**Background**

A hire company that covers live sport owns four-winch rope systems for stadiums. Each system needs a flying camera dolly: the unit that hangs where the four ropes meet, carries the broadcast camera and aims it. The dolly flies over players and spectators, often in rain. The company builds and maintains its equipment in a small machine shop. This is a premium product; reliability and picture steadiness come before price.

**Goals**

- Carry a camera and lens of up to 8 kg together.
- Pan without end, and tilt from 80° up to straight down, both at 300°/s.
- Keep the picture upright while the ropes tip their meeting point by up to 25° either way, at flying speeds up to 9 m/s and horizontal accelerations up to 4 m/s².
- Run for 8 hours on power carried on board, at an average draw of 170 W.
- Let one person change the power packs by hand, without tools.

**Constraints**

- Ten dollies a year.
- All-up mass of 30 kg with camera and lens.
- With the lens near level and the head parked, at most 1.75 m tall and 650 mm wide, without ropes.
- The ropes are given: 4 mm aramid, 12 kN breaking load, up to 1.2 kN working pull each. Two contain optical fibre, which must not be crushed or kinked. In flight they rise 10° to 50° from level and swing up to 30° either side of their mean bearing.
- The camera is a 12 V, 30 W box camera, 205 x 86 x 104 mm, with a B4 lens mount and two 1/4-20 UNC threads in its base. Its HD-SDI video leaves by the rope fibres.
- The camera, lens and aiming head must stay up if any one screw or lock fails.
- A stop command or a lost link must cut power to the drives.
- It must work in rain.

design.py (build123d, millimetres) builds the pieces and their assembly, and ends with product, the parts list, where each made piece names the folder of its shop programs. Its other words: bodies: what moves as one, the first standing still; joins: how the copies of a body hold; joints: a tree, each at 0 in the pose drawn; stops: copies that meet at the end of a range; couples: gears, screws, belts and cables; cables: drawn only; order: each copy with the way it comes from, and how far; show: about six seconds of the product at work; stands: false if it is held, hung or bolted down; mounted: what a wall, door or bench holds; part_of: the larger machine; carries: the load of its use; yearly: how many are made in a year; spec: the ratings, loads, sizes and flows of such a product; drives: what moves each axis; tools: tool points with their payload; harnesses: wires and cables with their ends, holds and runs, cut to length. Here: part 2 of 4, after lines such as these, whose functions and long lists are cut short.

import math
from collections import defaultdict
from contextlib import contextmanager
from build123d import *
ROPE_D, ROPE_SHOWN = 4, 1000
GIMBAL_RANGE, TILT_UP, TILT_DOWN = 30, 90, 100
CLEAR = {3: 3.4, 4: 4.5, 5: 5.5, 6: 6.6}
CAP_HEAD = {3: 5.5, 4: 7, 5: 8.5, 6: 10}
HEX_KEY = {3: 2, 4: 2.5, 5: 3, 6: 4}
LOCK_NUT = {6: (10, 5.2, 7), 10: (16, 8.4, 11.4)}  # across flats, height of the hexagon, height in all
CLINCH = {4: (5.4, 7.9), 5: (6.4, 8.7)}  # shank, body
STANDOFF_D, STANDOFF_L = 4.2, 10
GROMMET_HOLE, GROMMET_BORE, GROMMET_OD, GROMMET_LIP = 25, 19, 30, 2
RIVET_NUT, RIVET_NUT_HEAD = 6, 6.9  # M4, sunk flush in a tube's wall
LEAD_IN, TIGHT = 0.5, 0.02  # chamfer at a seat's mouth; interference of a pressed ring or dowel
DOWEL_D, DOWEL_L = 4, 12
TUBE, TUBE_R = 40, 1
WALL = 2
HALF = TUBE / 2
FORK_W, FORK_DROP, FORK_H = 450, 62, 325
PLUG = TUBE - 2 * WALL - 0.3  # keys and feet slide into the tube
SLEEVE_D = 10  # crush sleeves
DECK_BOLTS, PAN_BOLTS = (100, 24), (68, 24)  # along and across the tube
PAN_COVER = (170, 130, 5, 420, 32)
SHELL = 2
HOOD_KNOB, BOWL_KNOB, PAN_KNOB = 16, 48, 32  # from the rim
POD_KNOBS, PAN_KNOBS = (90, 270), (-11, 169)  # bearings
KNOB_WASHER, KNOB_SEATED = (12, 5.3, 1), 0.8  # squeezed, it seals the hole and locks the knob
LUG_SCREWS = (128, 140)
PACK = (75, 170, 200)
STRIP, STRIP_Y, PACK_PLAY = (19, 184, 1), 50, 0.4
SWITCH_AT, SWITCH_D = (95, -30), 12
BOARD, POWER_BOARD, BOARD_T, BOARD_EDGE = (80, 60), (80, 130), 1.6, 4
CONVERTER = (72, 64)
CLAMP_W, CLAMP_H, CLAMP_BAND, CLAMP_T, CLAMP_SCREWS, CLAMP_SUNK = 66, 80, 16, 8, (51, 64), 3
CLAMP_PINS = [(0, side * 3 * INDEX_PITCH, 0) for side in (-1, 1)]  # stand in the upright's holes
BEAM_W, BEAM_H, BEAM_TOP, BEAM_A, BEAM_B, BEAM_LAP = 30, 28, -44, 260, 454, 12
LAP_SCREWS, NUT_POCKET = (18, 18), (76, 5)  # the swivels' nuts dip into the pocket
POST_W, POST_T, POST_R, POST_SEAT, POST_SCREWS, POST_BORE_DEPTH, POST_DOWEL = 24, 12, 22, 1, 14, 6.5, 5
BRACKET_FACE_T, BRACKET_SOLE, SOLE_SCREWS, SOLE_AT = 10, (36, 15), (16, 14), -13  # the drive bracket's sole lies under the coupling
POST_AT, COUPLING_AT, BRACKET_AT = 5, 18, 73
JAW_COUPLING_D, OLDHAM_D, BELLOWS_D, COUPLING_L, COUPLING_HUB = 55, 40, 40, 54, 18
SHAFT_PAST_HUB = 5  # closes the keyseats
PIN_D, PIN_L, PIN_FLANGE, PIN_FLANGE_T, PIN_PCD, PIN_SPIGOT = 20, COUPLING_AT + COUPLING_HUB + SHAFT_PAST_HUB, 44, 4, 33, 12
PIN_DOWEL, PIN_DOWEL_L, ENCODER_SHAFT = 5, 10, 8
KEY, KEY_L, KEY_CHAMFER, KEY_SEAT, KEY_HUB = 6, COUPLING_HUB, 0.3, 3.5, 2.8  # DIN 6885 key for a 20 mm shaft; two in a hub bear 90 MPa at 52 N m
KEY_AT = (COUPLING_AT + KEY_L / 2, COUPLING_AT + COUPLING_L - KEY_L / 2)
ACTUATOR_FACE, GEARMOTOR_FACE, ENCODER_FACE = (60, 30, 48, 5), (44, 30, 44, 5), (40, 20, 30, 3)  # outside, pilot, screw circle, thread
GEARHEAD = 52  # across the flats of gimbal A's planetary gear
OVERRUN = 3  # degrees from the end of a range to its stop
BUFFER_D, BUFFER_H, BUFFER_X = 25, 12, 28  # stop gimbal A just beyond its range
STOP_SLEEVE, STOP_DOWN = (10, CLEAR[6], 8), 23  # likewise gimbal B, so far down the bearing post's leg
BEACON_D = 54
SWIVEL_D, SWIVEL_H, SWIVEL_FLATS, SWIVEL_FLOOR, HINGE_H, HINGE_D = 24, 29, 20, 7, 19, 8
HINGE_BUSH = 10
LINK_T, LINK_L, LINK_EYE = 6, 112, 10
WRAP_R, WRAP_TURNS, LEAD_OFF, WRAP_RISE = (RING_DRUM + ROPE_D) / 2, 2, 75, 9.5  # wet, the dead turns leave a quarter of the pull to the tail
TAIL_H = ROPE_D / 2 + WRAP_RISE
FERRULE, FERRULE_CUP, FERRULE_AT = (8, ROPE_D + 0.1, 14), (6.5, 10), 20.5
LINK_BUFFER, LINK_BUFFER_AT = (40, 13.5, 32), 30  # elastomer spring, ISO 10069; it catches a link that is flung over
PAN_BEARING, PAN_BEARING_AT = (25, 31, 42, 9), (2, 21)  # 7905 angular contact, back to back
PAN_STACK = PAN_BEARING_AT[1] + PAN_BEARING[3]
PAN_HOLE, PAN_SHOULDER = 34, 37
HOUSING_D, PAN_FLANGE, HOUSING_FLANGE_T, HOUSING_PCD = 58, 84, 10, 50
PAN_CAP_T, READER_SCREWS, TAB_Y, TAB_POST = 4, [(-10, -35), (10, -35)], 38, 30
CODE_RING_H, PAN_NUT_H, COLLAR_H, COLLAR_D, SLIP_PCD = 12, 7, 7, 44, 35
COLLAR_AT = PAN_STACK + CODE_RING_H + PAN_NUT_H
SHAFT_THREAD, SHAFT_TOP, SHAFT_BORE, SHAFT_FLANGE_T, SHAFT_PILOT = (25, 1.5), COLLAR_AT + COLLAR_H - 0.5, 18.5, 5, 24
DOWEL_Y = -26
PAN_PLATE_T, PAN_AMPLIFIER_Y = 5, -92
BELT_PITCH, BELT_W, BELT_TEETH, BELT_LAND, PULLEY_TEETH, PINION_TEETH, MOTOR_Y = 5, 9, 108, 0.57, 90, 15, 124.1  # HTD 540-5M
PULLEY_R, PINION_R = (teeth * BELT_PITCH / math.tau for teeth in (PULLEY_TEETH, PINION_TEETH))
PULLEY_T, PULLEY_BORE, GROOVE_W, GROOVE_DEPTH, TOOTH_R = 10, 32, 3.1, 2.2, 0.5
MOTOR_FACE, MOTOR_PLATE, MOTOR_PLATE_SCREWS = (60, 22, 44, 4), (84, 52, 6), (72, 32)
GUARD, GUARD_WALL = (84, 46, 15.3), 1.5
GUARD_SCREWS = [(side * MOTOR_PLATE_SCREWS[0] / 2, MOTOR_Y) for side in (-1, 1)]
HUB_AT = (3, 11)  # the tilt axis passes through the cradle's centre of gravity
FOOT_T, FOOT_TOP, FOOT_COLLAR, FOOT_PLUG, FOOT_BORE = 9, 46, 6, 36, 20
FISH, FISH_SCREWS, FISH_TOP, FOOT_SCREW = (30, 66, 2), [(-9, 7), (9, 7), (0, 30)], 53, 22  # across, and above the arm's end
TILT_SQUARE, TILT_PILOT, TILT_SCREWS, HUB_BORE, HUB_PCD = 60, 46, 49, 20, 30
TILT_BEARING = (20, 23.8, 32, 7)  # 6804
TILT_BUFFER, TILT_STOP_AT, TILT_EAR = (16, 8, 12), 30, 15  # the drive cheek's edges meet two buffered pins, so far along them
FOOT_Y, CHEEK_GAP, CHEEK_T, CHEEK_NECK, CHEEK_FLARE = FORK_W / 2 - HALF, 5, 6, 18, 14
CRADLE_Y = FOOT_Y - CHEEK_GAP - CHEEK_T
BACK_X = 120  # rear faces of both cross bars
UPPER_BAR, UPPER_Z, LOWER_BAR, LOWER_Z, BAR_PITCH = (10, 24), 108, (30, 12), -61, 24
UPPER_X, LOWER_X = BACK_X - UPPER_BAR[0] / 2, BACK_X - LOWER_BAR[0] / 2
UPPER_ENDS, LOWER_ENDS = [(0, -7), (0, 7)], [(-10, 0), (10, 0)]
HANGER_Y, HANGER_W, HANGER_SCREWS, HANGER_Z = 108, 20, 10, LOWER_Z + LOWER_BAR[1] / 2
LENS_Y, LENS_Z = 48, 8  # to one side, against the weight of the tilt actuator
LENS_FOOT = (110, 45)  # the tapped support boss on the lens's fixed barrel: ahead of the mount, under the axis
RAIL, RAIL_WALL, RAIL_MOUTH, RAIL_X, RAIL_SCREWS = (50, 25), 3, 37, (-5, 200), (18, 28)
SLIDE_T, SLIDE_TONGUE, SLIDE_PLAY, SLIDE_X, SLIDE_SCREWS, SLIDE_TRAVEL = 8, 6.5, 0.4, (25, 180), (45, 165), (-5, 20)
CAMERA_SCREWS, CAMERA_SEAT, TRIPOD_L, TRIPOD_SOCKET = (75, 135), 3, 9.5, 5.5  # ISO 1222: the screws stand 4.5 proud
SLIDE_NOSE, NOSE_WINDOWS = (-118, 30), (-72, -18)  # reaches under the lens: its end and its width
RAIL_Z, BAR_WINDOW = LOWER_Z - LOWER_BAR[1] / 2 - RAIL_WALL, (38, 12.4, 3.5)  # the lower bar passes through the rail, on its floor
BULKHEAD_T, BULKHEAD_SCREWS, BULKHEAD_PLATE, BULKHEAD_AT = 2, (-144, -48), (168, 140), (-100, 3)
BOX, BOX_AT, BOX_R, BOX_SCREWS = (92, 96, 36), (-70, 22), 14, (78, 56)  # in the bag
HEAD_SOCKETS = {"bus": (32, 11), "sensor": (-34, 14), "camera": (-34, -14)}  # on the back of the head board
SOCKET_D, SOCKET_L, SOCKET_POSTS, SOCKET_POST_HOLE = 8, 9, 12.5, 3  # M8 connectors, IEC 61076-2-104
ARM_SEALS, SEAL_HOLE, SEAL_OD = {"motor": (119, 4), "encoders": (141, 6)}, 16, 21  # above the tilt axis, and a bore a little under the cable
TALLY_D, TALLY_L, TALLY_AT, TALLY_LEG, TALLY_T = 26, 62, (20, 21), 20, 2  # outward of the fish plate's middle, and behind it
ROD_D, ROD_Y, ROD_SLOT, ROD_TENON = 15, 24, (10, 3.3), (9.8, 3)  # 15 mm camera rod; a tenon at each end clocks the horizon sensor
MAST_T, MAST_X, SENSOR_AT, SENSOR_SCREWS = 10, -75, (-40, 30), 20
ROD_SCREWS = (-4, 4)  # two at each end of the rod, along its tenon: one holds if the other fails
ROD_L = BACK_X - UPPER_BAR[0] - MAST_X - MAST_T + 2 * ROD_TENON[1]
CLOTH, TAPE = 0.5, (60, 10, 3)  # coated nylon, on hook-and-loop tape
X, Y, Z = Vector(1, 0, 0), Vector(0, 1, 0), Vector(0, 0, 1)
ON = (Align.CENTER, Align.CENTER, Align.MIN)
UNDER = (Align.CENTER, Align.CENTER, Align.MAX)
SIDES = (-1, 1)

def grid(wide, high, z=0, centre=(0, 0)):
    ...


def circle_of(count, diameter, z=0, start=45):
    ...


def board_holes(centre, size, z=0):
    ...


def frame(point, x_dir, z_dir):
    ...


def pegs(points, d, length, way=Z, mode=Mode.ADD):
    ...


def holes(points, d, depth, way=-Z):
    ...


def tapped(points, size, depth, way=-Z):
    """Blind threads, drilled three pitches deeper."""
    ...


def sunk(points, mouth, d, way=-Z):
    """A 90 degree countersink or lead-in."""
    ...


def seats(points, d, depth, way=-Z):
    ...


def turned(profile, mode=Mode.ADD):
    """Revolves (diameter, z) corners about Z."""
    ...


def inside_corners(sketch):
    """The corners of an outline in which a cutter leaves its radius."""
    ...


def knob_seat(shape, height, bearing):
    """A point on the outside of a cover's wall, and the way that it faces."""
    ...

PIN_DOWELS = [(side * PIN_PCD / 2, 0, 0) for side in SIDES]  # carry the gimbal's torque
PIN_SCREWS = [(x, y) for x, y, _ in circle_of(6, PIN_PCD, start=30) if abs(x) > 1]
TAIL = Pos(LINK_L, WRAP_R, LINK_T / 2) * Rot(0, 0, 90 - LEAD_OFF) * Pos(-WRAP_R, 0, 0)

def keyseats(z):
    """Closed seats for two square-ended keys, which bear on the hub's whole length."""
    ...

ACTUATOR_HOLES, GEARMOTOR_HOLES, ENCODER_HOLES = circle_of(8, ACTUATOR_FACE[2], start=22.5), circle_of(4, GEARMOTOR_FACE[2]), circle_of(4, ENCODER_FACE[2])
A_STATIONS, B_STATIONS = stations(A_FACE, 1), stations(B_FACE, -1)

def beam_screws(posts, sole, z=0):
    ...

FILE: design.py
def beam(length, posts, sole, middle, windows):
    """Along X, standing on z = 0; the half toward -X is solid, since the actuator's torque twists it."""
    dowels, deep = [(x, 0, BEAM_H - POST_SEAT) for x in (*posts, sole)], DOWEL_L - POST_DOWEL + 0.5
    with BuildPart() as bar:
        with BuildSketch():
            Rectangle(length, BEAM_W)
            for start, end in windows:  # lightening
                with Locations(((start + end) / 2, 0)):
                    SlotOverall(end - start, BEAM_W - 10, mode=Mode.SUBTRACT)
        extrude(amount=BEAM_H)
        for places, long in ((posts, POST_T), ([middle], BRACKET_SOLE[0])):
            with Locations(*[(x, 0, BEAM_H) for x in places]):
                Box(long + 0.4, BEAM_W, POST_SEAT, align=UNDER, mode=Mode.SUBTRACT)
        holes(dowels, DOWEL_D - TIGHT, deep)
        holes(dowels, DOWEL_D - 0.2, deep + 1.5)
        for size, screws in beam_screws(posts, sole).items():
            holes(screws, CLEAR[size], BEAM_H, Z)
            holes(screws, CAP_HEAD[size] + 0.5, POST_BORE_DEPTH, Z)
    return bar.part


def make_long_beam():
    with BuildPart() as bar:
        add(beam(BEAM_B, *B_STATIONS, [(46, 91), (97, 142), (165, 209)]))
        Box(BEAM_W + 0.1, BEAM_W, BEAM_LAP, align=ON, mode=Mode.SUBTRACT)  # lies on the short beam, so no screw carries the dolly here
        holes(grid(*LAP_SCREWS, BEAM_H), CLEAR[6], BEAM_H)
        with Locations(*[(side * BUFFER_X, 0, BEAM_H) for side in SIDES]):
            Box(BUFFER_D + 0.4, BEAM_W, POST_SEAT, align=UNDER, mode=Mode.SUBTRACT)
        tapped([(side * BUFFER_X, 0, BEAM_H - POST_SEAT) for side in SIDES], 6, 12)
    return bar.part


def make_short_beam():
    with BuildPart() as bar:
        add(beam(BEAM_A, *A_STATIONS, [(61, 105)]))
        with Locations((0, 0, BEAM_H)):
            Box(BEAM_W + 0.1, BEAM_W, BEAM_H - BEAM_LAP, align=UNDER, mode=Mode.SUBTRACT)
            Box(NUT_POCKET[0], BEAM_W, NUT_POCKET[1], align=UNDER, mode=Mode.SUBTRACT)
        holes([(0, 0, BEAM_LAP), *grid(*LAP_SCREWS, BEAM_LAP)], 6, BEAM_LAP)  # the middle one takes the beacon
    return bar.part


def clamp_half(waist):
    """A plate under z = 0 with four legs that stop 0.5 short of the upright's middle."""
    with BuildPart() as half:
        with BuildSketch():
            RectangleRounded(CLAMP_W, CLAMP_H, 3)
            if waist:
                with GridLocations(TUBE + CLAMP_W - 2, 0, 2, 1):
                    RectangleRounded(CLAMP_W, CLAMP_H - 2 * CLAMP_BAND, 7, mode=Mode.SUBTRACT)
        extrude(amount=-(CLAMP_T + HALF - 0.5))
        with Locations((0, 0, -CLAMP_T)):
            Box(TUBE + 0.2, CLAMP_H, TUBE, align=UNDER, mode=Mode.SUBTRACT)
            Box(CLAMP_W, CLAMP_H - 2 * CLAMP_BAND, TUBE, align=UNDER, mode=Mode.SUBTRACT)
    return half.part


GIMBAL_STOPS = [Vector(side * (POST_W + STOP_SLEEVE[0]) / 2, -STOP_DOWN).rotate(Axis.Z, side * (GIMBAL_RANGE + OVERRUN)) for side in SIDES]


def make_pivot_clamp():
    with BuildPart() as clamp:
        add(clamp_half(False))
        tapped(grid(*CLAMP_SCREWS, 0.5 - HALF - CLAMP_T), 5, 12, Z)
        seats([(0, 0, 0)], PIN_SPIGOT, CLAMP_T)
        holes(PIN_SCREWS, 4, CLAMP_T)
        holes(PIN_DOWELS, PIN_DOWEL - TIGHT, CLAMP_T)
        holes(GIMBAL_STOPS, 6, CLAMP_T)
    return clamp.part


def make_stop_sleeve():
    return bushing(*STOP_SLEEVE)


def make_clamp_cap():
    with BuildPart() as cap:
        add(clamp_half(True))
        holes(grid(*CLAMP_SCREWS), CLEAR[5], TUBE)
        holes(grid(*CLAMP_SCREWS), CAP_HEAD[5] + 0.5, CLAMP_SUNK)
        holes(CLAMP_PINS, DOWEL_D - TIGHT, CLAMP_T)
    return cap.part


# ======== Pan unit
HOUSING_TOP = PAN_STACK - 0.4  # the cap bears on the outer ring
HOUSING_FOOT = [(PAN_HOLE - 1, -WALL), (PAN_HOLE - 0.1, LEAD_IN - WALL), (PAN_HOLE - 0.1, 0), (PAN_FLANGE, 0)]
HOUSING_OUTSIDE = [(PAN_FLANGE, HOUSING_FLANGE_T), (HOUSING_D, HOUSING_FLANGE_T), (HOUSING_D, HOUSING_TOP)]
HOUSING_INSIDE = [(PAN_BEARING[2] + 1, HOUSING_TOP), (PAN_BEARING[2] - TIGHT, HOUSING_TOP - LEAD_IN), (PAN_BEARING[2] - TIGHT, PAN_BEARING_AT[0]),
                  (PAN_SHOULDER, PAN_BEARING_AT[0]), (PAN_SHOULDER, 1.5), (29.6, 1.5), (29.6, -WALL)]  # ends in a gap seal round the shaft


def make_pan_housing():
    with BuildPart() as housing:
        turned(HOUSING_FOOT + HOUSING_OUTSIDE + HOUSING_INSIDE)
        holes(grid(*PAN_BOLTS), 5, HOUSING_FLANGE_T, Z)
        tapped(circle_of(4, HOUSING_PCD, HOUSING_TOP), 3, 7)
    return housing.part


SPACER = (PAN_BEARING[2] - 0.1, PAN_SHOULDER, PAN_BEARING_AT[1] - PAN_BEARING_AT[0] - PAN_BEARING[3])  # outside, bore, length
SLEEVE = (SLEEVE_D, CLEAR[5], TUBE - WALL)


def bushing(outside, bore, length):
    with BuildPart() as ring:
        with BuildSketch():
            Circle(outside / 2)
            Circle(bore / 2, mode=Mode.SUBTRACT)
        extrude(amount=length)
    return ring.part


def make_bearing_spacer():
    return bushing(*SPACER)


def make_crush_sleeve():
    return bushing(*SLEEVE)


def make_bearing_cap():
    """Holds the outer rings down, and carries the encoder's reader and the slip ring's post."""
    with BuildPart() as cap:
        with BuildSketch() as plan:
            Circle(HOUSING_D / 2 + 2)
            RectangleRounded(32, 2 * TAB_Y + 12, 4)
            fillet(inside_corners(plan), 4)
            Circle(PAN_SHOULDER / 2, mode=Mode.SUBTRACT)
        extrude(amount=PAN_CAP_T)
        holes(circle_of(4, HOUSING_PCD), CLEAR[3], PAN_CAP_T, Z)
        holes([(x, y, 0) for x, y in [*READER_SCREWS, (0, TAB_Y)]], 3, PAN_CAP_T, Z)
    return cap.part


PULLEY_Z = SHAFT_FLANGE_T - FORK_DROP
SHAFT_SEAT = PAN_BEARING[0] - 0.01  # the inner rings slide, so that the nut can preload them
SHAFT_FOOT = [(SHAFT_PILOT - 1, -FORK_DROP - WALL), (SHAFT_PILOT - 0.1, LEAD_IN - FORK_DROP - WALL), (SHAFT_PILOT - 0.1, -FORK_DROP), (PAN_FLANGE, -FORK_DROP)]
SHAFT_OUTSIDE = [(PAN_FLANGE, PULLEY_Z), (PULLEY_BORE - 0.04, PULLEY_Z), (PULLEY_BORE - 0.04, PULLEY_Z + PULLEY_T - 1.5), (29, PULLEY_Z + PULLEY_T),
                 (29, PAN_BEARING_AT[0]), (SHAFT_SEAT, PAN_BEARING_AT[0]), (SHAFT_SEAT, SHAFT_TOP - 1), (PAN_BEARING[0] - 2, SHAFT_TOP)]
SHAFT_MOUTH = [(SHAFT_BORE, 1 - FORK_DROP - WALL), (SHAFT_BORE + 2, -FORK_DROP - WALL)]
SHAFT_THREAD_END = PAN_STACK + CODE_RING_H - 3


def make_pan_shaft():
    with BuildPart() as shaft:
        turned([*SHAFT_FOOT, *SHAFT_OUTSIDE, (SHAFT_BORE, SHAFT_TOP), *SHAFT_MOUTH])
        holes(grid(*PAN_BOLTS[::-1], PULLEY_Z), CLEAR[5], SHAFT_FLANGE_T)
        holes([(0, DOWEL_Y, PULLEY_Z)], DOWEL_D - TIGHT, SHAFT_FLANGE_T)
    return shaft.part


def make_safety_collar():
    """Jams the lock nut, catches the head if that fails, and carries the slip ring."""
    with BuildPart() as collar:
        add(bushing(COLLAR_D, SHAFT_THREAD[0], COLLAR_H))
        holes(circle_of(3, SLIP_PCD, start=30), 3, COLLAR_H, Z)
        holes(circle_of(2, SLIP_PCD, start=0), 3.2, COLLAR_H, Z)  # for a pin spanner
    return collar.part


def toothed(teeth, radius=TOOTH_R):
    """The section of an HTD 5M pulley, with a groove on the Y axis."""
    tip = teeth * BELT_PITCH / math.tau - BELT_LAND
    with BuildSketch() as wheel:
        with Locations(Rot(0, 0, 90)):
            Circle(tip)
        with PolarLocations(tip, teeth, 90):
            SlotOverall(2 * GROOVE_DEPTH, GROOVE_W, mode=Mode.SUBTRACT)
        fillet([v for v in wheel.vertices() if math.hypot(v.X, v.Y) > tip - 0.01], radius)
    return wheel.sketch


def make_pan_pulley():
    with BuildPart() as pulley:
        extrude(toothed(PULLEY_TEETH), amount=PULLEY_T)
        seats([(0, 0, 0)], PULLEY_BORE, PULLEY_T, Z)
        holes(circle_of(10, 104, start=90), 25, PULLEY_T, Z)  # each thread lies at the root of a spoke
        holes(grid(*PAN_BOLTS[::-1]), 5, PULLEY_T, Z)
        holes([(0, DOWEL_Y, 0)], DOWEL_D + 0.1, PULLEY_T, Z)
    return pulley.part


def make_pan_plate():
    with BuildPart() as plate:
        with BuildSketch():
            with Locations((0, 12)):
                RectangleRounded(88, 276, 10)
            Circle(PAN_HOLE / 2, mode=Mode.SUBTRACT)
            with Locations((0, MOTOR_Y - 2)):
                SlotOverall(40, 32, rotation=90, mode=Mode.SUBTRACT)  # the pinion drops through, and slides to tension the belt
            with Locations((0, 58), (0, PAN_AMPLIFIER_Y + 14)):
                RectangleRounded(52, 60, 10, mode=Mode.SUBTRACT)
        extrude(amount=PAN_PLATE_T)
        holes(grid(*PAN_BOLTS), CLEAR[5], PAN_PLATE_T, Z)
        sunk(grid(*PAN_BOLTS), 11.2, CLEAR[5], Z)
        holes(grid(*MOTOR_PLATE_SCREWS, 0, (0, MOTOR_Y)) + GUARD_SCREWS, 4, PAN_PLATE_T, Z)
        holes(board_holes((0, PAN_AMPLIFIER_Y), BOARD), STANDOFF_D, PAN_PLATE_T, Z)
    return plate.part


def make_motor_plate():
    _, pilot, pcd, size = MOTOR_FACE
    with BuildPart() as plate:
        with BuildSketch():
            RectangleRounded(*MOTOR_PLATE[:2], 6)
            with Locations(*grid(*MOTOR_PLATE_SCREWS, 0, (0, 1))):
                SlotCenterToCenter(6, CLEAR[4], rotation=90, mode=Mode.SUBTRACT)
        extrude(amount=MOTOR_PLATE[2])
        seats([(0, 0, MOTOR_PLATE[2])], pilot, MOTOR_PLATE[2])
        holes(circle_of(4, pcd), CLEAR[size], MOTOR_PLATE[2], Z)
        sunk(circle_of(4, pcd), 9, CLEAR[size], Z)
    return plate.part


def make_belt_guard():
    """Under the pan plate; keeps fingers from the pinion."""
    wide, long, deep = GUARD
    with BuildPart() as guard:
        for inset, mode in ((0, Mode.ADD), (GUARD_WALL, Mode.SUBTRACT)):
            with BuildSketch():
                with Locations((0, MOTOR_Y)):
                    SlotOverall(wide - 2 * inset, long - 2 * inset)
            extrude(amount=inset - deep, mode=mode)
        with Locations((0, MOTOR_Y - long / 2, 0)):
            Box(wide, 24, deep - GUARD_WALL, align=UNDER, mode=Mode.SUBTRACT)  # the belt's way in
        pegs(GUARD_SCREWS, 11, deep, -Z)
        holes(GUARD_SCREWS, CLEAR[4], deep)
        sunk([(x, y, -deep) for x, y in GUARD_SCREWS], 9, CLEAR[4], Z)
    return guard.part


def make_cover_lug():
    """On the side of the bottom bar, for a knob of the pan cover; z = 0 is the cover's rim."""
    point, out = knob_seat(PAN_COVER, PAN_KNOB, PAN_KNOBS[0])
    with BuildPart() as lug:
        with BuildSketch(Plane.XY.offset(PAN_KNOB)) as plan:
            Polygon((122, -HALF), (122, -HALF - 5), (148, -HALF - 5), (148, -HALF - 20), (170, -HALF - 20), (170, -HALF), align=None)
            fillet(inside_corners(plan), 3)
        extrude(amount=8, both=True)
        split(bisect_by=Plane(origin=point - out * (SHELL + 0.5), z_dir=-out))
        pegs([point - out * (SHELL + 0.1)], 11, 1, -out)
        holes([point], 6, 14, -out)
        holes([(x, -HALF, PAN_KNOB) for x in LUG_SCREWS], CLEAR[4], 5, -Y)
    return lug.part


# ======== Fork feet and cradle
def arm_foot(wide, radius, ear=0):
    """The tilt axis is Z, pointing outward from the arm's inner face; the plug rises along Y."""
    with BuildPart() as foot:
        with BuildSketch() as face:
            with Locations((-ear / 2, 0)):
                RectangleRounded(wide + ear, wide, radius)
            Rectangle(TUBE, FOOT_TOP, align=(Align.CENTER, Align.MIN))
            fillet(inside_corners(face), 6.5)
        extrude(amount=FOOT_T)
        with Locations(frame((0, FOOT_TOP, HALF), X, Y)):
            Box(TUBE, TUBE, FOOT_COLLAR, align=UNDER)
        with BuildSketch(Plane(frame((0, FOOT_TOP, HALF), X, Y))):
            RectangleRounded(PLUG, PLUG, 8)
        extrude(amount=FOOT_PLUG)
        chamfer(foot.edges().group_by(Axis.Y)[-1], LEAD_IN)
        holes([(0, FOOT_TOP + FOOT_PLUG, HALF)], FOOT_BORE, FOOT_PLUG + FOOT_COLLAR, -Y)
        sunk([(0, FOOT_TOP + FOOT_PLUG, HALF)], FOOT_BORE + 2 * LEAD_IN, FOOT_BORE, -Y)
        for side in SIDES:
            tapped([(side * PLUG / 2, FOOT_TOP + y, HALF + z) for z, y in FISH_SCREWS if z], 4, 7, X * -side)
        holes([(HALF, FOOT_TOP + y, HALF) for z, y in FISH_SCREWS if not z], 4, TUBE, -X)
        holes([(0, FOOT_TOP + FOOT_SCREW, 0)], 4, TUBE, Z)
    return foot.part


def on_cheek_edge(side, along, off=0):
    """A point by the drive cheek's lower or upper edge, from the tilt axis."""
    return Vector(0, side * CHEEK_NECK) + Vector(along, side * off).rotate(Axis.Z, side * CHEEK_FLARE)


TILT_STOPS = [on_cheek_edge(side, TILT_STOP_AT, TILT_BUFFER[0] / 2).rotate(Axis.Z, side * (end + OVERRUN)) for side, end in zip(SIDES, (TILT_UP, TILT_DOWN))]


def make_drive_foot():
    with BuildPart() as foot:
        add(arm_foot(TILT_SQUARE + 4, 4, TILT_EAR))
        seats([(0, 0, FOOT_T)], TILT_PILOT, FOOT_T)
        holes(grid(TILT_SCREWS, TILT_SCREWS), 4, FOOT_T, Z)
        holes(TILT_STOPS, 6, FOOT_T, Z)
    return foot.part


FOOT_TIE = [(side * 5, FOOT_TOP - FOOT_COLLAR / 2, TUBE) for side in SIDES]


def make_idler_foot():
    with BuildPart() as foot:
        add(arm_foot(52, 24))
        seats([(0, 0, 0)], TILT_BEARING[2] - TIGHT, TILT_BEARING[3], Z)
        holes([(0, 0, 0)], TILT_BEARING[2] - 4, FOOT_T, Z)
        holes(FOOT_TIE, 3, HALF)  # for the tie that holds the loom
    return foot.part


LOOM_BUSH = (14, 16, 21, 22)  # the head's cables pass along the tilt axis in it
IDLER_BORE = LOOM_BUSH[1]
IDLER_END = CHEEK_GAP + TILT_BEARING[3] + 1
IDLER_PILOT = [(HUB_BORE - 1, -CHEEK_T), (HUB_BORE - 0.04, LEAD_IN - CHEEK_T), (HUB_BORE - 0.04, 0), (40, 0)]
IDLER_SHAFT = [(40, CHEEK_GAP - 1), (TILT_BEARING[0] - 0.01, CHEEK_GAP - 1), (TILT_BEARING[0] - 0.01, IDLER_END - LEAD_IN), (TILT_BEARING[0] - 1, IDLER_END)]  # floats in its bearing
IDLER_INSIDE = [(IDLER_BORE + 1, IDLER_END), (IDLER_BORE, IDLER_END - LEAD_IN), (IDLER_BORE, LEAD_IN - CHEEK_T), (IDLER_BORE + 1, -CHEEK_T)]


def make_idler_pin():
    with BuildPart() as pin:
        turned(IDLER_PILOT + IDLER_SHAFT + IDLER_INSIDE)
        holes(circle_of(4, HUB_PCD), 4, CHEEK_GAP, Z)
    return pin.part


UPPER_SCREWS = [(UPPER_X + x, UPPER_Z + z) for x, z in UPPER_ENDS]
CHEEK_SCREWS = {-1: UPPER_SCREWS + [(LOWER_X + x, LOWER_Z + z) for x, z in LOWER_ENDS], 1: UPPER_SCREWS}
CHEEK_TOP, CHEEK_BOTTOM = UPPER_Z + UPPER_BAR[1] / 2 + 1, LOWER_Z - LOWER_BAR[1] / 2 - 1


def cheek(neck, back, windows, screws):
    """neck: the corners of its outline that count from the tilt axis."""
    hub = Vector(HUB_AT)
    with BuildPart() as plate:
        with BuildSketch() as side:
            Polygon(*[hub + corner for corner in neck], *back, align=None)
            fillet([v for v in side.vertices() if abs(v.Y) > 60], 4)
            with Locations(hub):
                Circle(25)
            fillet(inside_corners(side), 14)
        extrude(amount=CHEEK_T / 2, both=True)
        for x, z, d in windows:
            holes([(x, z, CHEEK_T / 2)], d, CHEEK_T)
        seats([(*HUB_AT, CHEEK_T / 2)], HUB_BORE, CHEEK_T)
        sunk([(*HUB_AT, -CHEEK_T / 2)], HUB_BORE + 2 * LEAD_IN, HUB_BORE, Z)
        holes([hub + p for p in circle_of(4, HUB_PCD, CHEEK_T / 2)], CLEAR[4], CHEEK_T)
        holes([(x, z, CHEEK_T / 2) for x, z in screws], CLEAR[5], CHEEK_T)
    return plate.part


def make_drive_cheek():
    neck = [on_cheek_edge(*place) for place in ((1, 80), (1, 0), (-1, 0), (-1, 70))]
    back = [(BACK_X - 34, CHEEK_BOTTOM), (BACK_X + 2, CHEEK_BOTTOM), (BACK_X + 2, CHEEK_TOP), (BACK_X - 16, CHEEK_TOP)]
    return cheek(neck, back, [(52, HUB_AT[1], 22), (92, HUB_AT[1], 44), (103, -33, 20), (105, 52, 20), (109, 77, 14)], CHEEK_SCREWS[-1])


def make_idler_cheek():
    back = [(BACK_X + 2, UPPER_Z - 18), (BACK_X + 2, CHEEK_TOP), (BACK_X - 14, CHEEK_TOP)]
    return cheek([(-10, 10), (10, -10)], back, [(38 + 18 * k, 38 + 16 * k, 14) for k in range(4)], CHEEK_SCREWS[1])


BAR_STATIONS = [k * BAR_PITCH for k in range(-7, 8)]
HANGER_HOLES = [HANGER_Y + side * HANGER_SCREWS / 2 for side in SIDES]
HANGER_L = UPPER_Z - UPPER_BAR[1] / 2 - HANGER_Z


def make_hanger():
    """Carries the lower bar's far end from the upper bar"""
    with BuildPart() as bar:
        with Locations((0, HANGER_Y, 0)):
            Box(UPPER_BAR[0], HANGER_W, HANGER_L, align=ON)
        holes([(-UPPER_BAR[0], HANGER_Y, HANGER_L / 2 + k * BAR_PITCH) for k in range(-2, 3)], 12, 2 * UPPER_BAR[0], X)
        tapped([(0, y, 0) for y in HANGER_HOLES], 4, 12, Z)
        tapped([(0, y, HANGER_L) for y in HANGER_HOLES], 4, 12)
    return bar.part


def make_upper_bar():
    thick = UPPER_BAR[0]
    with BuildPart() as bar:
        Box(thick, 2 * CRADLE_Y, UPPER_BAR[1])
        for side in SIDES:
            tapped([(x, side * CRADLE_Y, z) for x, z in UPPER_ENDS], 5, 12, Y * -side)
        holes([(0, y, UPPER_BAR[1] / 2) for y in HANGER_HOLES], CLEAR[4], UPPER_BAR[1])
        holes([(thick / 2, y, 0) for y in BAR_STATIONS if y not in (*BULKHEAD_SCREWS, ROD_Y) and abs(y - HANGER_Y) > HANGER_W], 14, thick, -X)
        holes([(thick / 2, y, 0) for y in BULKHEAD_SCREWS], 4, thick, -X)
        holes([(thick / 2, ROD_Y, z) for z in ROD_SCREWS], CLEAR[3], thick, -X)
        with Locations((-thick / 2, ROD_Y, 0)):
            Box(2 * ROD_SLOT[1], ROD_SLOT[0], UPPER_BAR[1], mode=Mode.SUBTRACT)
    return bar.part


def make_lower_bar():
    wide, thick = LOWER_BAR
    with BuildPart() as bar:
        with Locations((0, -CRADLE_Y, 0)):
            Box(wide, CRADLE_Y + HANGER_Y + HANGER_W / 2, thick, align=(Align.CENTER, Align.MIN, Align.CENTER))
        tapped([(x, -CRADLE_Y, z) for x, z in LOWER_ENDS], 5, 12, Y)
        holes([(UPPER_X - LOWER_X, y, thick / 2) for y in HANGER_HOLES], CLEAR[4], thick)
        holes([(0, y, thick / 2) for y in BAR_STATIONS if y not in BULKHEAD_SCREWS and y < LENS_Y - RAIL[0] / 2], 18, thick)
        holes(grid(*RAIL_SCREWS, thick / 2, (0, LENS_Y)), 4, thick)
        tapped([(wide / 2, y, 0) for y in BULKHEAD_SCREWS], 4, 10, -X)
    return bar.part


HEAD_BOARD = Pos(*BOX_AT, STANDOFF_L) * Rot(0, 0, -90)


def make_bulkhead():
    """Between the cross bars; carries the head board and closes its box."""
    with BuildPart() as plate:
        with BuildSketch() as face:
            with Locations(BULKHEAD_AT):
                RectangleRounded(*BULKHEAD_PLATE, 8)
            with Locations(*[(y, UPPER_Z + 7) for y in BULKHEAD_SCREWS]):
                RectangleRounded(20, UPPER_Z, 4, align=(Align.CENTER, Align.MAX))
            fillet(inside_corners(face), 3)
            with Locations((BULKHEAD_AT[0], -41)), GridLocations(19, 0, 8, 1):
                Circle(6.5, mode=Mode.SUBTRACT)
            with Locations((-157, -3)), GridLocations(19, 19, 2, 3):
                Circle(6.5, mode=Mode.SUBTRACT)
        extrude(amount=BULKHEAD_T)
        holes([(y, z, 0) for y in BULKHEAD_SCREWS for z in (LOWER_Z, UPPER_Z)] + grid(*BOX_SCREWS, 0, BOX_AT), CLEAR[4], BULKHEAD_T, Z)
        holes(board_holes(BOX_AT, BOARD[::-1]), STANDOFF_D, BULKHEAD_T, Z)
        holes([(HEAD_BOARD * Pos(p)).position for p in HEAD_SOCKETS.values()], SOCKET_D + 0.4, STANDOFF_L)
    return plate.part


def make_camera_rail():
    """A perforated tube, slit along its top: the lips hold the slide down before its screws are in."""
    wide, high = RAIL
    with BuildPart() as rail:
        with BuildSketch(Plane.YZ.offset(RAIL_X[0])):
            with Locations((0, high / 2)):
                RectangleRounded(wide, high, TUBE_R)
                Rectangle(wide - 2 * RAIL_WALL, high - 2 * RAIL_WALL, mode=Mode.SUBTRACT)
            with Locations((0, high)):
                Rectangle(RAIL_MOUTH, high, mode=Mode.SUBTRACT)
        extrude(amount=RAIL_X[1] - RAIL_X[0])
        with BuildSketch():
            with Locations(*[(x + sum(SLIDE_TRAVEL) / 2, 0) for x in SLIDE_SCREWS]):
                SlotCenterToCenter(SLIDE_TRAVEL[1] - SLIDE_TRAVEL[0], CLEAR[5])
        extrude(amount=RAIL_WALL, mode=Mode.SUBTRACT)
        holes(grid(*RAIL_SCREWS, 0, (LOWER_X, 0)), CLEAR[4], RAIL_WALL, Z)
        holes([(LOWER_X + k * 19 + math.copysign(12, k), wide / 2, high / 2) for k in (-4, -3, -2, -1, 1, 2, 3)], 13, wide, -Y)
        with BuildSketch(Plane.XZ):
            with Locations((LOWER_X, RAIL_WALL)):
                RectangleRounded(*BAR_WINDOW, align=(Align.CENTER, Align.MIN))
        extrude(amount=wide, both=True, mode=Mode.SUBTRACT)
    return rail.part


def make_camera_slide():
    """Carries camera and lens as one; the screw in its nose is a second hold beside the bayonet."""
    (tip, nose), (front, back) = SLIDE_NOSE, SLIDE_X
    with BuildPart() as slide:
        with BuildSketch(Plane.XY.offset(-SLIDE_TONGUE)) as plan:
            half = [(tip, nose / 2), (front - 20, nose / 2), (front, RAIL[0] / 2), (back, RAIL[0] / 2)]
            Polygon(*[(x, -y) for x, y in half], *half[::-1], align=None)
            fillet([v for v in plan.vertices() if v.X < front], 7)
            with Locations(((front + back) / 2, 0)):
                RectangleRounded(40, 28, 7, mode=Mode.SUBTRACT)
            with Locations(*[(x, 0) for x in NOSE_WINDOWS]):
                SlotOverall(48, nose - 12, mode=Mode.SUBTRACT)
        extrude(amount=SLIDE_TONGUE + SLIDE_T)
        for wide, deep in ((RAIL[0] - 2 * RAIL_WALL - 1, SLIDE_TONGUE), (RAIL_MOUTH - SLIDE_PLAY, RAIL_WALL + SLIDE_PLAY)):  # the tongue, and its grooves for the rail's lips
            with GridLocations(0, wide + 10, 1, 2):
                Box(2 * back, 10, deep, align=UNDER, mode=Mode.SUBTRACT)
        holes([(x, 0, SLIDE_T) for x in SLIDE_SCREWS], 5, SLIDE_T + SLIDE_TONGUE)
        holes([(x, 0, SLIDE_T) for x in CAMERA_SCREWS], 6.8, SLIDE_T + SLIDE_TONGUE)  # 1/4-20 UNC tripod screws, ISO 1222
        holes([(-LENS_FOOT[0], 0, SLIDE_T)], CLEAR[5], SLIDE_T + SLIDE_TONGUE)
        holes([(x, 0, CAMERA_SEAT) for x in (-LENS_FOOT[0], *CAMERA_SCREWS)], 11, CAMERA_SEAT + SLIDE_TONGUE)
    return slide.part


SLIDE_SPACER = (16, CLEAR[5], RAIL[1] - RAIL_WALL - SLIDE_TONGUE)


def make_slide_spacer():
    """The slide's screws clamp the rail's floor against it"""
    return bushing(*SLIDE_SPACER)


ROD_FLAT = ROD_TENON[0] / 2


def make_lens_rod():
    with BuildPart() as rod:
        Cylinder(ROD_D / 2, ROD_L, align=ON)
        with Locations(*[(0, side * (ROD_FLAT + ROD_D / 2), z) for side in SIDES for z in (0, ROD_L)]):
            Box(ROD_D, ROD_D, 2 * ROD_TENON[1], mode=Mode.SUBTRACT)
        tapped([(x, 0, 0) for x in ROD_SCREWS], 3, 12, Z)
        tapped([(x, 0, ROD_L) for x in ROD_SCREWS], 3, 12)
    return rod.part

def make_sensor_mast():
    """Keeps the horizon sensor away from the motors."""
    sx, sy = SENSOR_AT
    with BuildPart() as mast:
        with BuildSketch() as face:
            Polygon((sx + 6, -15), (15, -15), (15, 16), (sx + 28, sy - 8), (sx + 14, sy + 12), (sx - 16, sy + 12), (sx - 16, sy - 22), align=None)
            fillet(face.vertices(), 5.5)
        extrude(amount=MAST_T)
        with BuildSketch(Plane.XY.offset(MAST_T)):
            SlotOverall(22, ROD_SLOT[0], rotation=90)
        extrude(amount=-ROD_SLOT[1], mode=Mode.SUBTRACT)
        holes([(0, y, 0) for y in ROD_SCREWS], CLEAR[3], MAST_T, Z)
        holes([(sx + side * SENSOR_SCREWS / 2, sy, 0) for side in SIDES], CLEAR[3], MAST_T, Z)
    return mast.part


# ======== Bought: fasteners
def socket(across, top, depth):
    with BuildSketch(Plane.XY.offset(top)) as hexagon:
        RegularPolygon(across / 2, 6, major_radius=False)
    extrude(hexagon.sketch, amount=-depth, mode=Mode.SUBTRACT)


def shank(d, length):
    return [(0, -length), (0.76 * d, -length), (d, 0.12 * d - length)]


def make_cap_screw(d, length, head=None):
    head = head or CAP_HEAD[d]
    with BuildPart() as screw:
        turned([*shank(d, length), (d, 0), (head, 0), (head, 0.9 * d), (0.9 * head, d), (0, d)])
        socket(0.8 * d, d, 0.55 * d)
    return screw.part


def make_button_screw(d, length):
    with BuildPart() as screw:
        with BuildSketch(Plane.XZ):
            with BuildLine():
                stem = Polyline((0.4 * d, 0.55 * d), (0, 0.55 * d), *[(x / 2, z) for x, z in shank(d, length)], (d / 2, 0), (0.95 * d, 0), (0.95 * d, 0.08 * d))
                RadiusArc(stem @ 1, stem @ 0, -1.1 * d)
            make_face()
        revolve(axis=Axis.Z)
        socket(HEX_KEY[d], 0.55 * d, 0.35 * d)
    return screw.part


def make_countersunk_screw(d, length):
    with BuildPart() as screw:
        turned([*shank(d, length), (d, -0.62 * d), (2.24 * d, 0), (0, 0)])
        socket(HEX_KEY[d], 0, 0.44 * d)
    return screw.part


def make_set_screw(d, length):
    with BuildPart() as screw:
        turned([*shank(d, length), (d, 0), (0, 0)])
        socket(d / 2, 0, 0.47 * d)
    return screw.part


def make_camera_screw():
    return make_cap_screw(6.35, TRIPOD_L, 9.5)


def make_shoulder_screw(shoulder):
    with BuildPart() as screw:
        turned([*shank(6, shoulder + 10), (6, -shoulder), (HINGE_D - 0.04, -shoulder), (HINGE_D - 0.04, 0), (13, 0), (13, 5), (12, 5.5), (0, 5.5)])
        socket(4, 5.5, 3.3)
    return screw.part


def make_tilt_buffer():
    return bushing(*TILT_BUFFER)


def make_link_buffer():
    with BuildPart() as buffer:
        add(bushing(*LINK_BUFFER))
        fillet(buffer.edges().filter_by(GeomType.CIRCLE).sort_by(SortBy.RADIUS)[-2:], 5)
    return buffer.part


def make_flat_thumb_screw():
    """The name board comes off by hand, and lets the bowl down."""
    with BuildPart() as screw:
        turned([*shank(4, 12), (4, 0), (15, 0), (16, 0.5), (16, 3), (15, 3.5), (0, 3.5)])
        holes(circle_of(18, 17), 1.8, 3.5, Z)
    return screw.part


def make_knob_washer():
    return bushing(*KNOB_WASHER)


def make_thumb_screw():
    with BuildPart() as screw:
        turned([*shank(5, 12), (5, 0), (10, 0), (10, 5), (19, 5), (20, 5.5), (20, 11), (19, 11.5), (0, 11.5)])
        holes(circle_of(12, 22), 3.5, 12, Z)
    return screw.part


def make_lock_nut(d):
    across, hexagon, high = LOCK_NUT[d]
    with BuildPart() as nut:
        with BuildSketch():
            RegularPolygon(across / 2, 6, major_radius=False)
        extrude(amount=hexagon)
        turned([(0, hexagon), (0.94 * across, hexagon), (0.8 * across, high), (0, high)])
        holes([(0, 0, high)], d, high)
    return nut.part


def make_clinch_nut(d):
    neck, body = CLINCH[d]
    with BuildPart() as nut:
        turned([(d, -0.9), (neck, -0.9), (neck, 0), (body, 0), (body, 2), (d, 2)])
    return nut.part


def make_rivet_nut():
    # Setting folds its neck to a collar behind the wall
    with BuildPart() as nut:
        turned([(4, -10.5), (RIVET_NUT - 1, -10.5), (RIVET_NUT, -10), (RIVET_NUT, (RIVET_NUT - RIVET_NUT_HEAD) / 2), (RIVET_NUT_HEAD, 0), (4.7, 0), (4.7, -5.5), (4, -5.5)])
    return nut.part


def make_standoff():
    return bushing(STANDOFF_D, 3, STANDOFF_L)


def make_insert(d, length):
    with BuildPart() as insert:
        turned([(d, -length), (d + 1, -length), (d + 1, 0), (d, 0)])
    return insert.part


def make_torque_post():
    with BuildPart() as standoff:
        with BuildSketch():
            RegularPolygon(2.75, 6, major_radius=False)
        extrude(amount=TAB_POST)
        pegs([(0, 0, 0)], 3, 6, -Z)
        holes([(0, 0, TAB_POST)], 3, 8)
    return standoff.part


def dowel(d, length):
    with BuildPart() as pin:
        pegs([(0, 0, 0)], d, length)
        chamfer(pin.edges().filter_by(GeomType.CIRCLE), d / 10)
    return pin.part


def make_dowel():
    return dowel(DOWEL_D, DOWEL_L)


def make_gimbal_dowel():
    return dowel(PIN_DOWEL, PIN_DOWEL_L)


def make_parallel_key():
    with BuildPart() as key:
        Box(KEY_L, KEY, KEY, align=(Align.CENTER, Align.CENTER, Align.MIN))
        chamfer(key.edges(), KEY_CHAMFER)
    return key.part


def make_shaft_nut():
    with BuildPart() as nut:
        turned([(SHAFT_THREAD[0], 0), (32, 0), (38, 1.7), (38, PAN_NUT_H), (SHAFT_THREAD[0], PAN_NUT_H)])
        with PolarLocations(19, 4):
            Box(4, 5, PAN_NUT_H, align=ON, mode=Mode.SUBTRACT)
    return nut.part


def make_grommet():
    with BuildPart() as grommet:
        with Locations((0, 0, GROMMET_LIP / 2), (0, 0, -WALL - GROMMET_LIP / 2)):
            Cylinder(GROMMET_OD / 2, GROMMET_LIP)
        fillet(grommet.edges(), 0.4 * GROMMET_LIP)
        with Locations((0, 0, -WALL / 2)):
            Cylinder(GROMMET_HOLE / 2, WALL)  # the groove that the panel sits in
        with Locations((0, 0, GROMMET_LIP)):
            Cylinder(GROMMET_BORE / 2, WALL + 2 * GROMMET_LIP, align=(Align.CENTER, Align.CENTER, Align.MAX), mode=Mode.SUBTRACT)
        rims = grommet.edges().filter_by(GeomType.CIRCLE).filter_by(lambda e: abs(e.radius - GROMMET_BORE / 2) < 0.01)
        fillet(rims, 0.2 * GROMMET_LIP)
    return grommet.part


def make_cable_seal(bore):
    """Snaps into a tube's wall, whose outer face is z = 0; its sleeve is stretched over the cable."""
    with BuildPart() as seal:
        turned([(bore, -5), (bore + 3, -5), (SEAL_OD, -1.5), (SEAL_OD, 0), (SEAL_HOLE, 0), (SEAL_HOLE, WALL), (SEAL_OD - 2, WALL), (SEAL_HOLE - 1, WALL + 3), (bore, WALL + 3)])
    return seal.part


def make_hook_and_loop_tape():
    with BuildPart() as tape:
        Box(*TAPE, align=ON)
    return tape.part


SOCKET_NECK = STANDOFF_L - BULKHEAD_T


def make_panel_socket():
    """Stands on its board at z = 0; its shoulder seals against the bulkhead."""
    with BuildPart() as body:
        with BuildSketch():
            SlotCenterToCenter(SOCKET_POSTS, 4.5, rotation=90)
        extrude(amount=3)
        pegs([(0, side * SOCKET_POSTS / 2, 0) for side in SIDES], SOCKET_POST_HOLE - 0.2, BOARD_T + 1, -Z)
        turned([(0, 0), (12, 0), (12, SOCKET_NECK), (SOCKET_D, SOCKET_NECK), (SOCKET_D, SOCKET_NECK + SOCKET_L), (0, SOCKET_NECK + SOCKET_L)])
    return body.part


def plain_nut(across, bore, high):
    with BuildPart() as nut:
        with BuildSketch():
            RegularPolygon(across / 2, 6, major_radius=False)
            Circle(bore / 2, mode=Mode.SUBTRACT)
        extrude(amount=high)
    return nut.part


def make_nut():
    return plain_nut(10, 6, 5.2)


def make_socket_nut():
    return plain_nut(11, SOCKET_D, 2.5)


def make_slide_strip():
    with BuildPart() as strip:
        Box(*STRIP, align=UNDER)
    return strip.part


TIE_MOUNT = (13, 4)


def make_tie_mount():
    """The cable lies along X on its bridge."""
    side, high = TIE_MOUNT
    with BuildPart() as mount:
        Box(side, side, 1, align=ON)
        Box(9, 5, high, align=ON)
        with Locations((0, 0, 1)):
            Box(5, side, 1.8, align=ON, mode=Mode.SUBTRACT)
    return mount.part


def make_rubber_buffer():
    with BuildPart() as buffer:
        turned([*shank(6, 10), (6, 0), (BUFFER_D, 0), (BUFFER_D, BUFFER_H - 1), (BUFFER_D - 2, BUFFER_H), (0, BUFFER_H)])
    return buffer.part


# ======== Bought: bearings and drives
def make_inner_ring(bore, race, outside, wide):
    return bushing(race, bore, wide)


def make_outer_ring(bore, race, outside, wide):
    """With the balls and seals, which stand back from the faces."""
    land = outside - (race - bore)
    with BuildPart() as ring:
        turned([(race + 0.1, 0.3), (land, 0.3), (land, 0), (outside, 0), (outside, wide), (land, wide), (land, wide - 0.3), (race + 0.1, wide - 0.3)])
    return ring.part


def make_flanged_bush(bore, outside, long, flange):
    with BuildPart() as bush:
        turned([(bore, 1 - long), (outside, 1 - long), (outside, 0), (flange, 0), (flange, 1), (bore + 1, 1), (bore, 0.5)])
    return bush.part


def make_hinge_bush():
    return bushing(HINGE_BUSH, HINGE_D, LINK_T)


def coupling(outside, waist, bore, keyed, keys):
    """Two hubs with a set screw each; the far one has that bore, and the keyways are that long."""
    with BuildPart() as body:
        turned([(0, 0), (outside - 2, 0), (outside, 1), (outside, COUPLING_HUB), *waist, (outside, COUPLING_L - COUPLING_HUB),
                (outside, COUPLING_L - 1), (outside - 2, COUPLING_L), (0, COUPLING_L)])
        holes([(0, 0, 0)], PIN_D, COUPLING_L / 2, Z)
        holes([(0, 0, COUPLING_L)], bore, COUPLING_L / 2)
        with PolarLocations(0, keys):
            Box(KEY, PIN_D / 2 + KEY_HUB, keyed, align=(Align.CENTER, Align.MIN, Align.MIN), mode=Mode.SUBTRACT)
        holes([(0, 0, z - COUPLING_AT) for z in KEY_AT], 4, outside, Y)
    return body.part


def make_jaw_coupling():
    with BuildPart() as body:
        add(coupling(JAW_COUPLING_D, [], PIN_D, COUPLING_L, 2))
        with Locations((0, 0, COUPLING_L / 2)), PolarLocations(JAW_COUPLING_D / 2, 8):
            Box(3, 9, COUPLING_L - 2 * COUPLING_HUB, mode=Mode.SUBTRACT)  # the spider's legs, between the jaws
    return body.part


def make_oldham_coupling():
    disc = [(OLDHAM_D - 8, COUPLING_HUB), (OLDHAM_D - 8, COUPLING_HUB + 1), (OLDHAM_D - 1, COUPLING_HUB + 1)]
    return coupling(OLDHAM_D, disc + [(d, COUPLING_L - z) for d, z in disc[::-1]], PIN_D, COUPLING_L, 2)


def make_bellows_coupling():
    folds = [(BELLOWS_D - (2 if k % 2 else 8), COUPLING_HUB + 1.5 * k) for k in range(13)]
    return coupling(BELLOWS_D, folds, ENCODER_SHAFT, COUPLING_HUB + 1, 1)


ACTUATOR_AT, ENCODER_AT = BRACKET_AT + BRACKET_FACE_T, BRACKET_AT + POST_T
ACTUATOR_SOCKET, GEARMOTOR_GLAND, ENCODER_SOCKET = (0, -19, 75), (0, -30, 51), (0, -21, 30)


def make_gimbal_actuator():
    """Output bearing, gear, motor and encoder cap in a row, behind the flange at z = 0."""
    outside, pilot, _, size = ACTUATOR_FACE
    with BuildPart() as case:
        turned([(PIN_D + 0.1, 20), (PIN_D + 0.1, -5), (pilot - 0.04, -5), (pilot - 0.04, 0), (outside, 0), (outside, 26), (70, 29), (70, 37), (54, 41),
                (54, 64), (50, 67), (32, 67), (32, 82), (28, 84), (0, 84), (0, 20)])
        pegs([ACTUATOR_SOCKET], 12, 10, Y)
        holes(ACTUATOR_HOLES, size, 10, Z)
    return case.part


def make_gimbal_gearmotor():
    """A square gearhead, a flat motor and its encoder's lid, behind the flange at z = 0."""
    outside, pilot, _, size = GEARMOTOR_FACE
    with BuildPart() as case:
        for start, end, side in ((0, 8, outside), (8, 9, outside - 2), (9, 49, GEARHEAD), (49, 67, outside - 2), (67, 70, outside - 8)):
            with BuildSketch(Plane.XY.offset(start)) as block:
                Rectangle(side, side)
                chamfer(block.vertices(), 8 if side == GEARHEAD else 3)
            extrude(amount=end - start)
        pegs([(0, 0, 0)], pilot - 0.04, BRACKET_FACE_T - 1, -Z)
        with BuildSketch(Plane.XY.offset(GEARMOTOR_GLAND[2])):
            SlotCenterPoint((0, -outside / 2), GEARMOTOR_GLAND[:2], 9)
        extrude(amount=12)
        pegs(grid(25, 25, 70), 4.5, 1.5)  # the lid's screws
        holes([(0, 0, 20)], PIN_D + 0.1, 40)
        holes(GEARMOTOR_HOLES, size, 10, Z)
    return case.part


def make_gimbal_encoder():
    outside, pilot, _, size = ENCODER_FACE
    with BuildPart() as case:
        turned([(ENCODER_SHAFT + 0.1, 20), (ENCODER_SHAFT + 0.1, -5), (pilot - 0.04, -5), (pilot - 0.04, 0), (outside, 0), (outside, 12), (36, 12), (36, 38), (32, 40), (0, 40), (0, 20)])
        pegs([ENCODER_SOCKET], 8, 10, Y)
        holes(ENCODER_HOLES, size, 10, Z)
    return case.part


def make_gimbal_actuator_shaft():
    end = KEY_AT[1] - KEY_L / 2 - SHAFT_PAST_HUB - ACTUATOR_AT
    with BuildPart() as shaft:
        turned([(0, end), (PIN_D - 1, end), (PIN_D - 0.02, end + LEAD_IN), (PIN_D - 0.02, 20), (0, 20)])
        keyseats(KEY_AT[1] - ACTUATOR_AT)
    return shaft.part


def make_gimbal_encoder_shaft():
    with BuildPart() as shaft:
        turned([(0, -28), (ENCODER_SHAFT - 1, -28), (ENCODER_SHAFT - 0.02, -27.5), (ENCODER_SHAFT - 0.02, 20), (0, 20)])
        with Locations((0, ENCODER_SHAFT / 2 + 0.5, -13)):
            Box(ENCODER_SHAFT, 2, 15, align=UNDER, mode=Mode.SUBTRACT)  # flat for the set screw
    return shaft.part


MOTOR_GLAND = (-36, 0, 44)


def make_pan_motor():
    outside, pilot, pcd, size = MOTOR_FACE
    with BuildPart() as case:
        turned([(8.1, 30), (8.1, -2), (pilot - 0.04, -2), (pilot - 0.04, 0), (outside, 0), (outside, 8), (outside - 2, 8), (outside - 2, 36),
                (outside, 36), (outside, 67), (outside - 6, 70), (0, 70), (0, 30)])
        pegs([MOTOR_GLAND], 10, 10, X)
        holes(circle_of(4, pcd), size, 7, Z)
    return case.part


def make_pan_motor_shaft():
    with BuildPart() as shaft:
        turned([(0, -24), (7, -24), (8, -23.5), (8, 30), (0, 30)])
        with Locations((4.5, 0, -4)):
            Box(2, 8, 20, align=UNDER, mode=Mode.SUBTRACT)  # flat for the set screw
    return shaft.part


PINION_SCREW_Z = PULLEY_T + 4.5


def make_pan_pinion():
    with BuildPart() as pinion:
        extrude(toothed(PINION_TEETH, 0.4), amount=PULLEY_T)
        pegs([(0, 0, -1), (0, 0, PULLEY_T)], 28, 1)
        pegs([(0, 0, PULLEY_T)], 20, 8)
        holes([(0, 0, -1)], 8, 20, Z)
        holes([(0, 0, PINION_SCREW_Z)], 4, 10, X)
    return pinion.part


BELT_SPLAY = math.asin((PULLEY_R - PINION_R) / MOTOR_Y)
BELT_WRAP, BELT_RUN = PULLEY_R * (math.pi / 2 + BELT_SPLAY), MOTOR_Y * math.cos(BELT_SPLAY)


def on_belt(s, lift):
    """The point s along the pitch line from the far side of the big pulley, and lift outside it."""
    side, s = math.copysign(1, s), abs(s)
    run = min(max(s - BELT_WRAP, 0), BELT_RUN)
    if run < BELT_RUN:
        turn = min(s, BELT_WRAP) / PULLEY_R
        return side * ((PULLEY_R + lift) * math.sin(turn) + run * math.cos(turn)), -(PULLEY_R + lift) * math.cos(turn) + run * math.sin(turn)
    turn = BELT_WRAP / PULLEY_R + (s - BELT_WRAP - BELT_RUN) / PINION_R
    return side * (PINION_R + lift) * math.sin(turn), MOTOR_Y - (PINION_R + lift) * math.cos(turn)


def make_pan_belt():
    tooth = [(-1.5, 0), (-1.3, 1.2), (-0.6, 1.95), (0.6, 1.95), (1.3, 1.2), (1.5, 0), (2.5, 0)]
    far, a, b, near, c, d = (on_belt(s, 1.2) for s in (0, BELT_WRAP, BELT_WRAP + BELT_RUN, BELT_TEETH * BELT_PITCH / 2, -BELT_WRAP - BELT_RUN, -BELT_WRAP))
    with BuildPart() as belt:
        with BuildSketch():
            with BuildLine():
                ThreePointArc(d, far, a)
                Line(a, b)
                ThreePointArc(b, near, c)
                Line(c, d)
            make_face()
            Polygon(*[on_belt(k * BELT_PITCH + s, -BELT_LAND - depth) for k in range(-BELT_TEETH // 2, BELT_TEETH // 2) for s, depth in tooth], align=None, mode=Mode.SUBTRACT)
        extrude(amount=BELT_W / 2, both=True)
    return belt.part


def make_code_ring():
    with BuildPart() as ring:
        turned([(PAN_BEARING[0] + 0.04, 0), (30, 0), (30, 6), (51, 6), (51, CODE_RING_H), (PAN_BEARING[0] + 0.04, CODE_RING_H)])
    return ring.part


READER_GLAND = (0, -46, 4.5)


def make_code_reader():
    with BuildPart() as reader:
        with BuildSketch():
            with Locations((0, -25.8)):
                RectangleRounded(28, 16, 1.5, align=(Align.CENTER, Align.MAX))
        extrude(amount=8)
        pegs([READER_GLAND], 6, 6, Y)
        holes([(x, y, 0) for x, y in READER_SCREWS], CLEAR[3], 8, Z)
    return reader.part


SLIP_Z = COLLAR_AT + COLLAR_H
SLIP_TAB, SLIP_TAB_W, SLIP_TAB_T, SLIP_FORK = 4.5, 13, 1.5, 7  # the torque tab's fork straddles the post, so the stator floats on the rotor's bearings
SLIP_L, SLIP_LEADS, SLIP_VIDEO = 30, (-14, 0, 9.5), (14, 0, 9.5)


def make_slip_ring_rotor():
    with BuildPart() as rotor:
        turned([(0, -SLIP_L), (17.8, -SLIP_L), (17.8, 0), (COLLAR_D, 0), (COLLAR_D, 2), (10.1, 2), (10.1, 4 - SLIP_L), (0, 4 - SLIP_L)])
        holes(circle_of(3, SLIP_PCD, start=30), CLEAR[3], 2, Z)
    return rotor.part


def make_slip_ring_stator():
    with BuildPart() as stator:
        turned([(0, 4 - SLIP_L), (10, 4 - SLIP_L), (10, 3), (22, 3), (22, 14), (20, 15), (0, 15)])
        pegs([SLIP_LEADS], 8, SLIP_VIDEO[0] - SLIP_LEADS[0], X)
        with BuildSketch(Plane.XY.offset(SLIP_TAB)):  # torque tab
            SlotCenterPoint((0, TAB_Y / 2), (0, TAB_Y), SLIP_TAB_W)
            SlotCenterPoint((0, TAB_Y + SLIP_FORK), (0, TAB_Y - 1), SLIP_FORK, mode=Mode.SUBTRACT)
        extrude(amount=SLIP_TAB_T)
    return stator.part


TILT_BOX, TILT_FLANGE_T = (-32, 0, 22), 8
TILT_GLANDS = {"motor": (-36, -16, 16.5), "encoders": (-36, -16, 27)}


def make_tilt_actuator():
    """Flat hollow-shaft actuator; its flange lies on z = 0 and its nose goes through the foot."""
    with BuildPart() as case:
        with BuildSketch():
            RectangleRounded(TILT_SQUARE, TILT_SQUARE, 5)
        extrude(amount=TILT_FLANGE_T)
        turned([(0, -FOOT_T), (TILT_PILOT - 0.04, -FOOT_T), (TILT_PILOT - 0.04, 0), (56, 0), (56, 32), (52, 35), (24, 35), (24, 37), (0, 37)])
        with Locations(TILT_BOX):
            Box(22, 24, 20)  # terminal box
        pegs(TILT_GLANDS.values(), 8.5, 6, Y)
        pegs([*circle_of(6, 42, 35, 30), *[(TILT_BOX[0] - 6, side * 7, 32) for side in SIDES]], 4.5, 1.5)  # screws of the end cover and the box's lid
        turned([(55, 27), (57, 27), (57, 27.6), (55, 27.6)], Mode.SUBTRACT)  # the cover's seam
        holes([(0, 0, 0)], 40.1, FOOT_T)
        holes([(0, 0, 0)], 12.1, 40, Z)
        holes(grid(TILT_SCREWS, TILT_SCREWS), CLEAR[4], TILT_FLANGE_T, Z)
    return case.part


def make_tilt_output():
    face = -FOOT_T - CHEEK_GAP
    with BuildPart() as flange:
        turned([(8, face - 3), (HUB_BORE - 0.04, face - 3), (HUB_BORE - 0.04, face), (40, face), (40, 0), (12, 0), (12, 37), (8, 37)])
        holes(circle_of(4, HUB_PCD, face), 4, 8, Z)
    return flange.part


# ======== Bought: ropes and electrics
TAIL_END = (0, FERRULE_AT + FERRULE[2], TAIL_H)


def make_rope_end():
    """The dead turns on the ring, and the tail that ends in the ferrule."""
    start, pitch = Vector(LINK_L, 0, (LINK_T + ROPE_D) / 2), WRAP_RISE / (WRAP_TURNS + LEAD_OFF / 360)
    with BuildPart() as rope:
        with BuildLine() as lay:
            turns = Edge.make_helix(pitch, WRAP_RISE, WRAP_R, lefthand=True).moved(frame(start + Y * WRAP_R, -Y, Z))
            add(turns)
            Line(turns @ 1, (TAIL * Pos(TAIL_END)).position)
        with BuildSketch(Plane(origin=start, z_dir=-X)):
            Circle(ROPE_D / 2)
        sweep(path=lay.line)
    return rope.part


PACK_GLAND = (0, PACK[1] / 2 + 5, 160)


def make_battery_pack():
    with BuildPart() as pack:
        Box(*PACK, align=ON)
        fillet(pack.edges(), 5)
        pegs([PACK_GLAND], 14, 6, -Y)
        with Locations((0, 0, PACK[2])):  # a sunk handle that four fingers go under
            Box(60, 100, 26, align=UNDER, mode=Mode.SUBTRACT)
            Box(18, 100, 7, align=UNDER)
    return pack.part


CONVERTER_H = 28
CONVERTER_PORTS = {"fibre 1": (-19, -CONVERTER[1] / 2 - 3, 17), "fibre 2": (-6, -CONVERTER[1] / 2 - 3, 17), "video": (15, -CONVERTER[1] / 2 - 3, 17), "bus": (8, 14, CONVERTER_H + 2)}


def make_optical_converter():
    with BuildPart() as unit:
        Box(CONVERTER[0] - 16, CONVERTER[1], CONVERTER_H, align=ON)
        fillet(unit.edges().filter_by(Axis.Y).group_by(Axis.Z)[-1], 3)
        Box(*CONVERTER, BOARD_T, align=ON)
        holes(board_holes((0, 0), CONVERTER), CLEAR[3], BOARD_T, Z)
        with Locations(CONVERTER_PORTS["fibre 1"], CONVERTER_PORTS["fibre 2"]):
            Box(9, 4, 12, align=(Align.CENTER, Align.MIN, Align.CENTER))
        pegs([CONVERTER_PORTS["video"]], 12, 4, Y)
        with Locations(CONVERTER_PORTS["bus"]):
            Box(19, 7, 3, align=UNDER)
    return unit.part


SWITCH_LUGS = [(0, -8, -26), (0, 8, -26)]


def make_main_switch():
    """Its shoulder lies under the shelf at z = 0."""
    with BuildPart() as switch:
        Box(16, 28, 18, align=UNDER)
        turned([(0, 0), (SWITCH_D, 0), (SWITCH_D, 10), (4, 10), (6, 19), (4, 21), (0, 21)])
        with Locations(*SWITCH_LUGS):
            Box(5, 0.8, 9, align=ON)
    return switch.part


def make_switch_nut():
    return plain_nut(15, SWITCH_D, 2.5)


def lamp(d, straight):
    """A domed lamp on an M6 stud; the lead leaves its foot along X."""
    with BuildPart() as lens:
        Cylinder(d / 2, straight + d / 2, align=ON)
        fillet(lens.edges().sort_by(Axis.Z)[-1], d / 2 - 1)
        pegs([(0, 0, 0)], 6, 8, -Z)
        pegs([(d / 2 + 3, 0, 4)], 5, 6, -X)
    return lens.part


def make_beacon():
    return lamp(BEACON_D, 6)


def make_tally_lamp():
    return lamp(TALLY_D, TALLY_L - TALLY_D / 2)


SENSOR, SENSOR_SOCKET = (40, 40, 26), (-24, -8, -13)
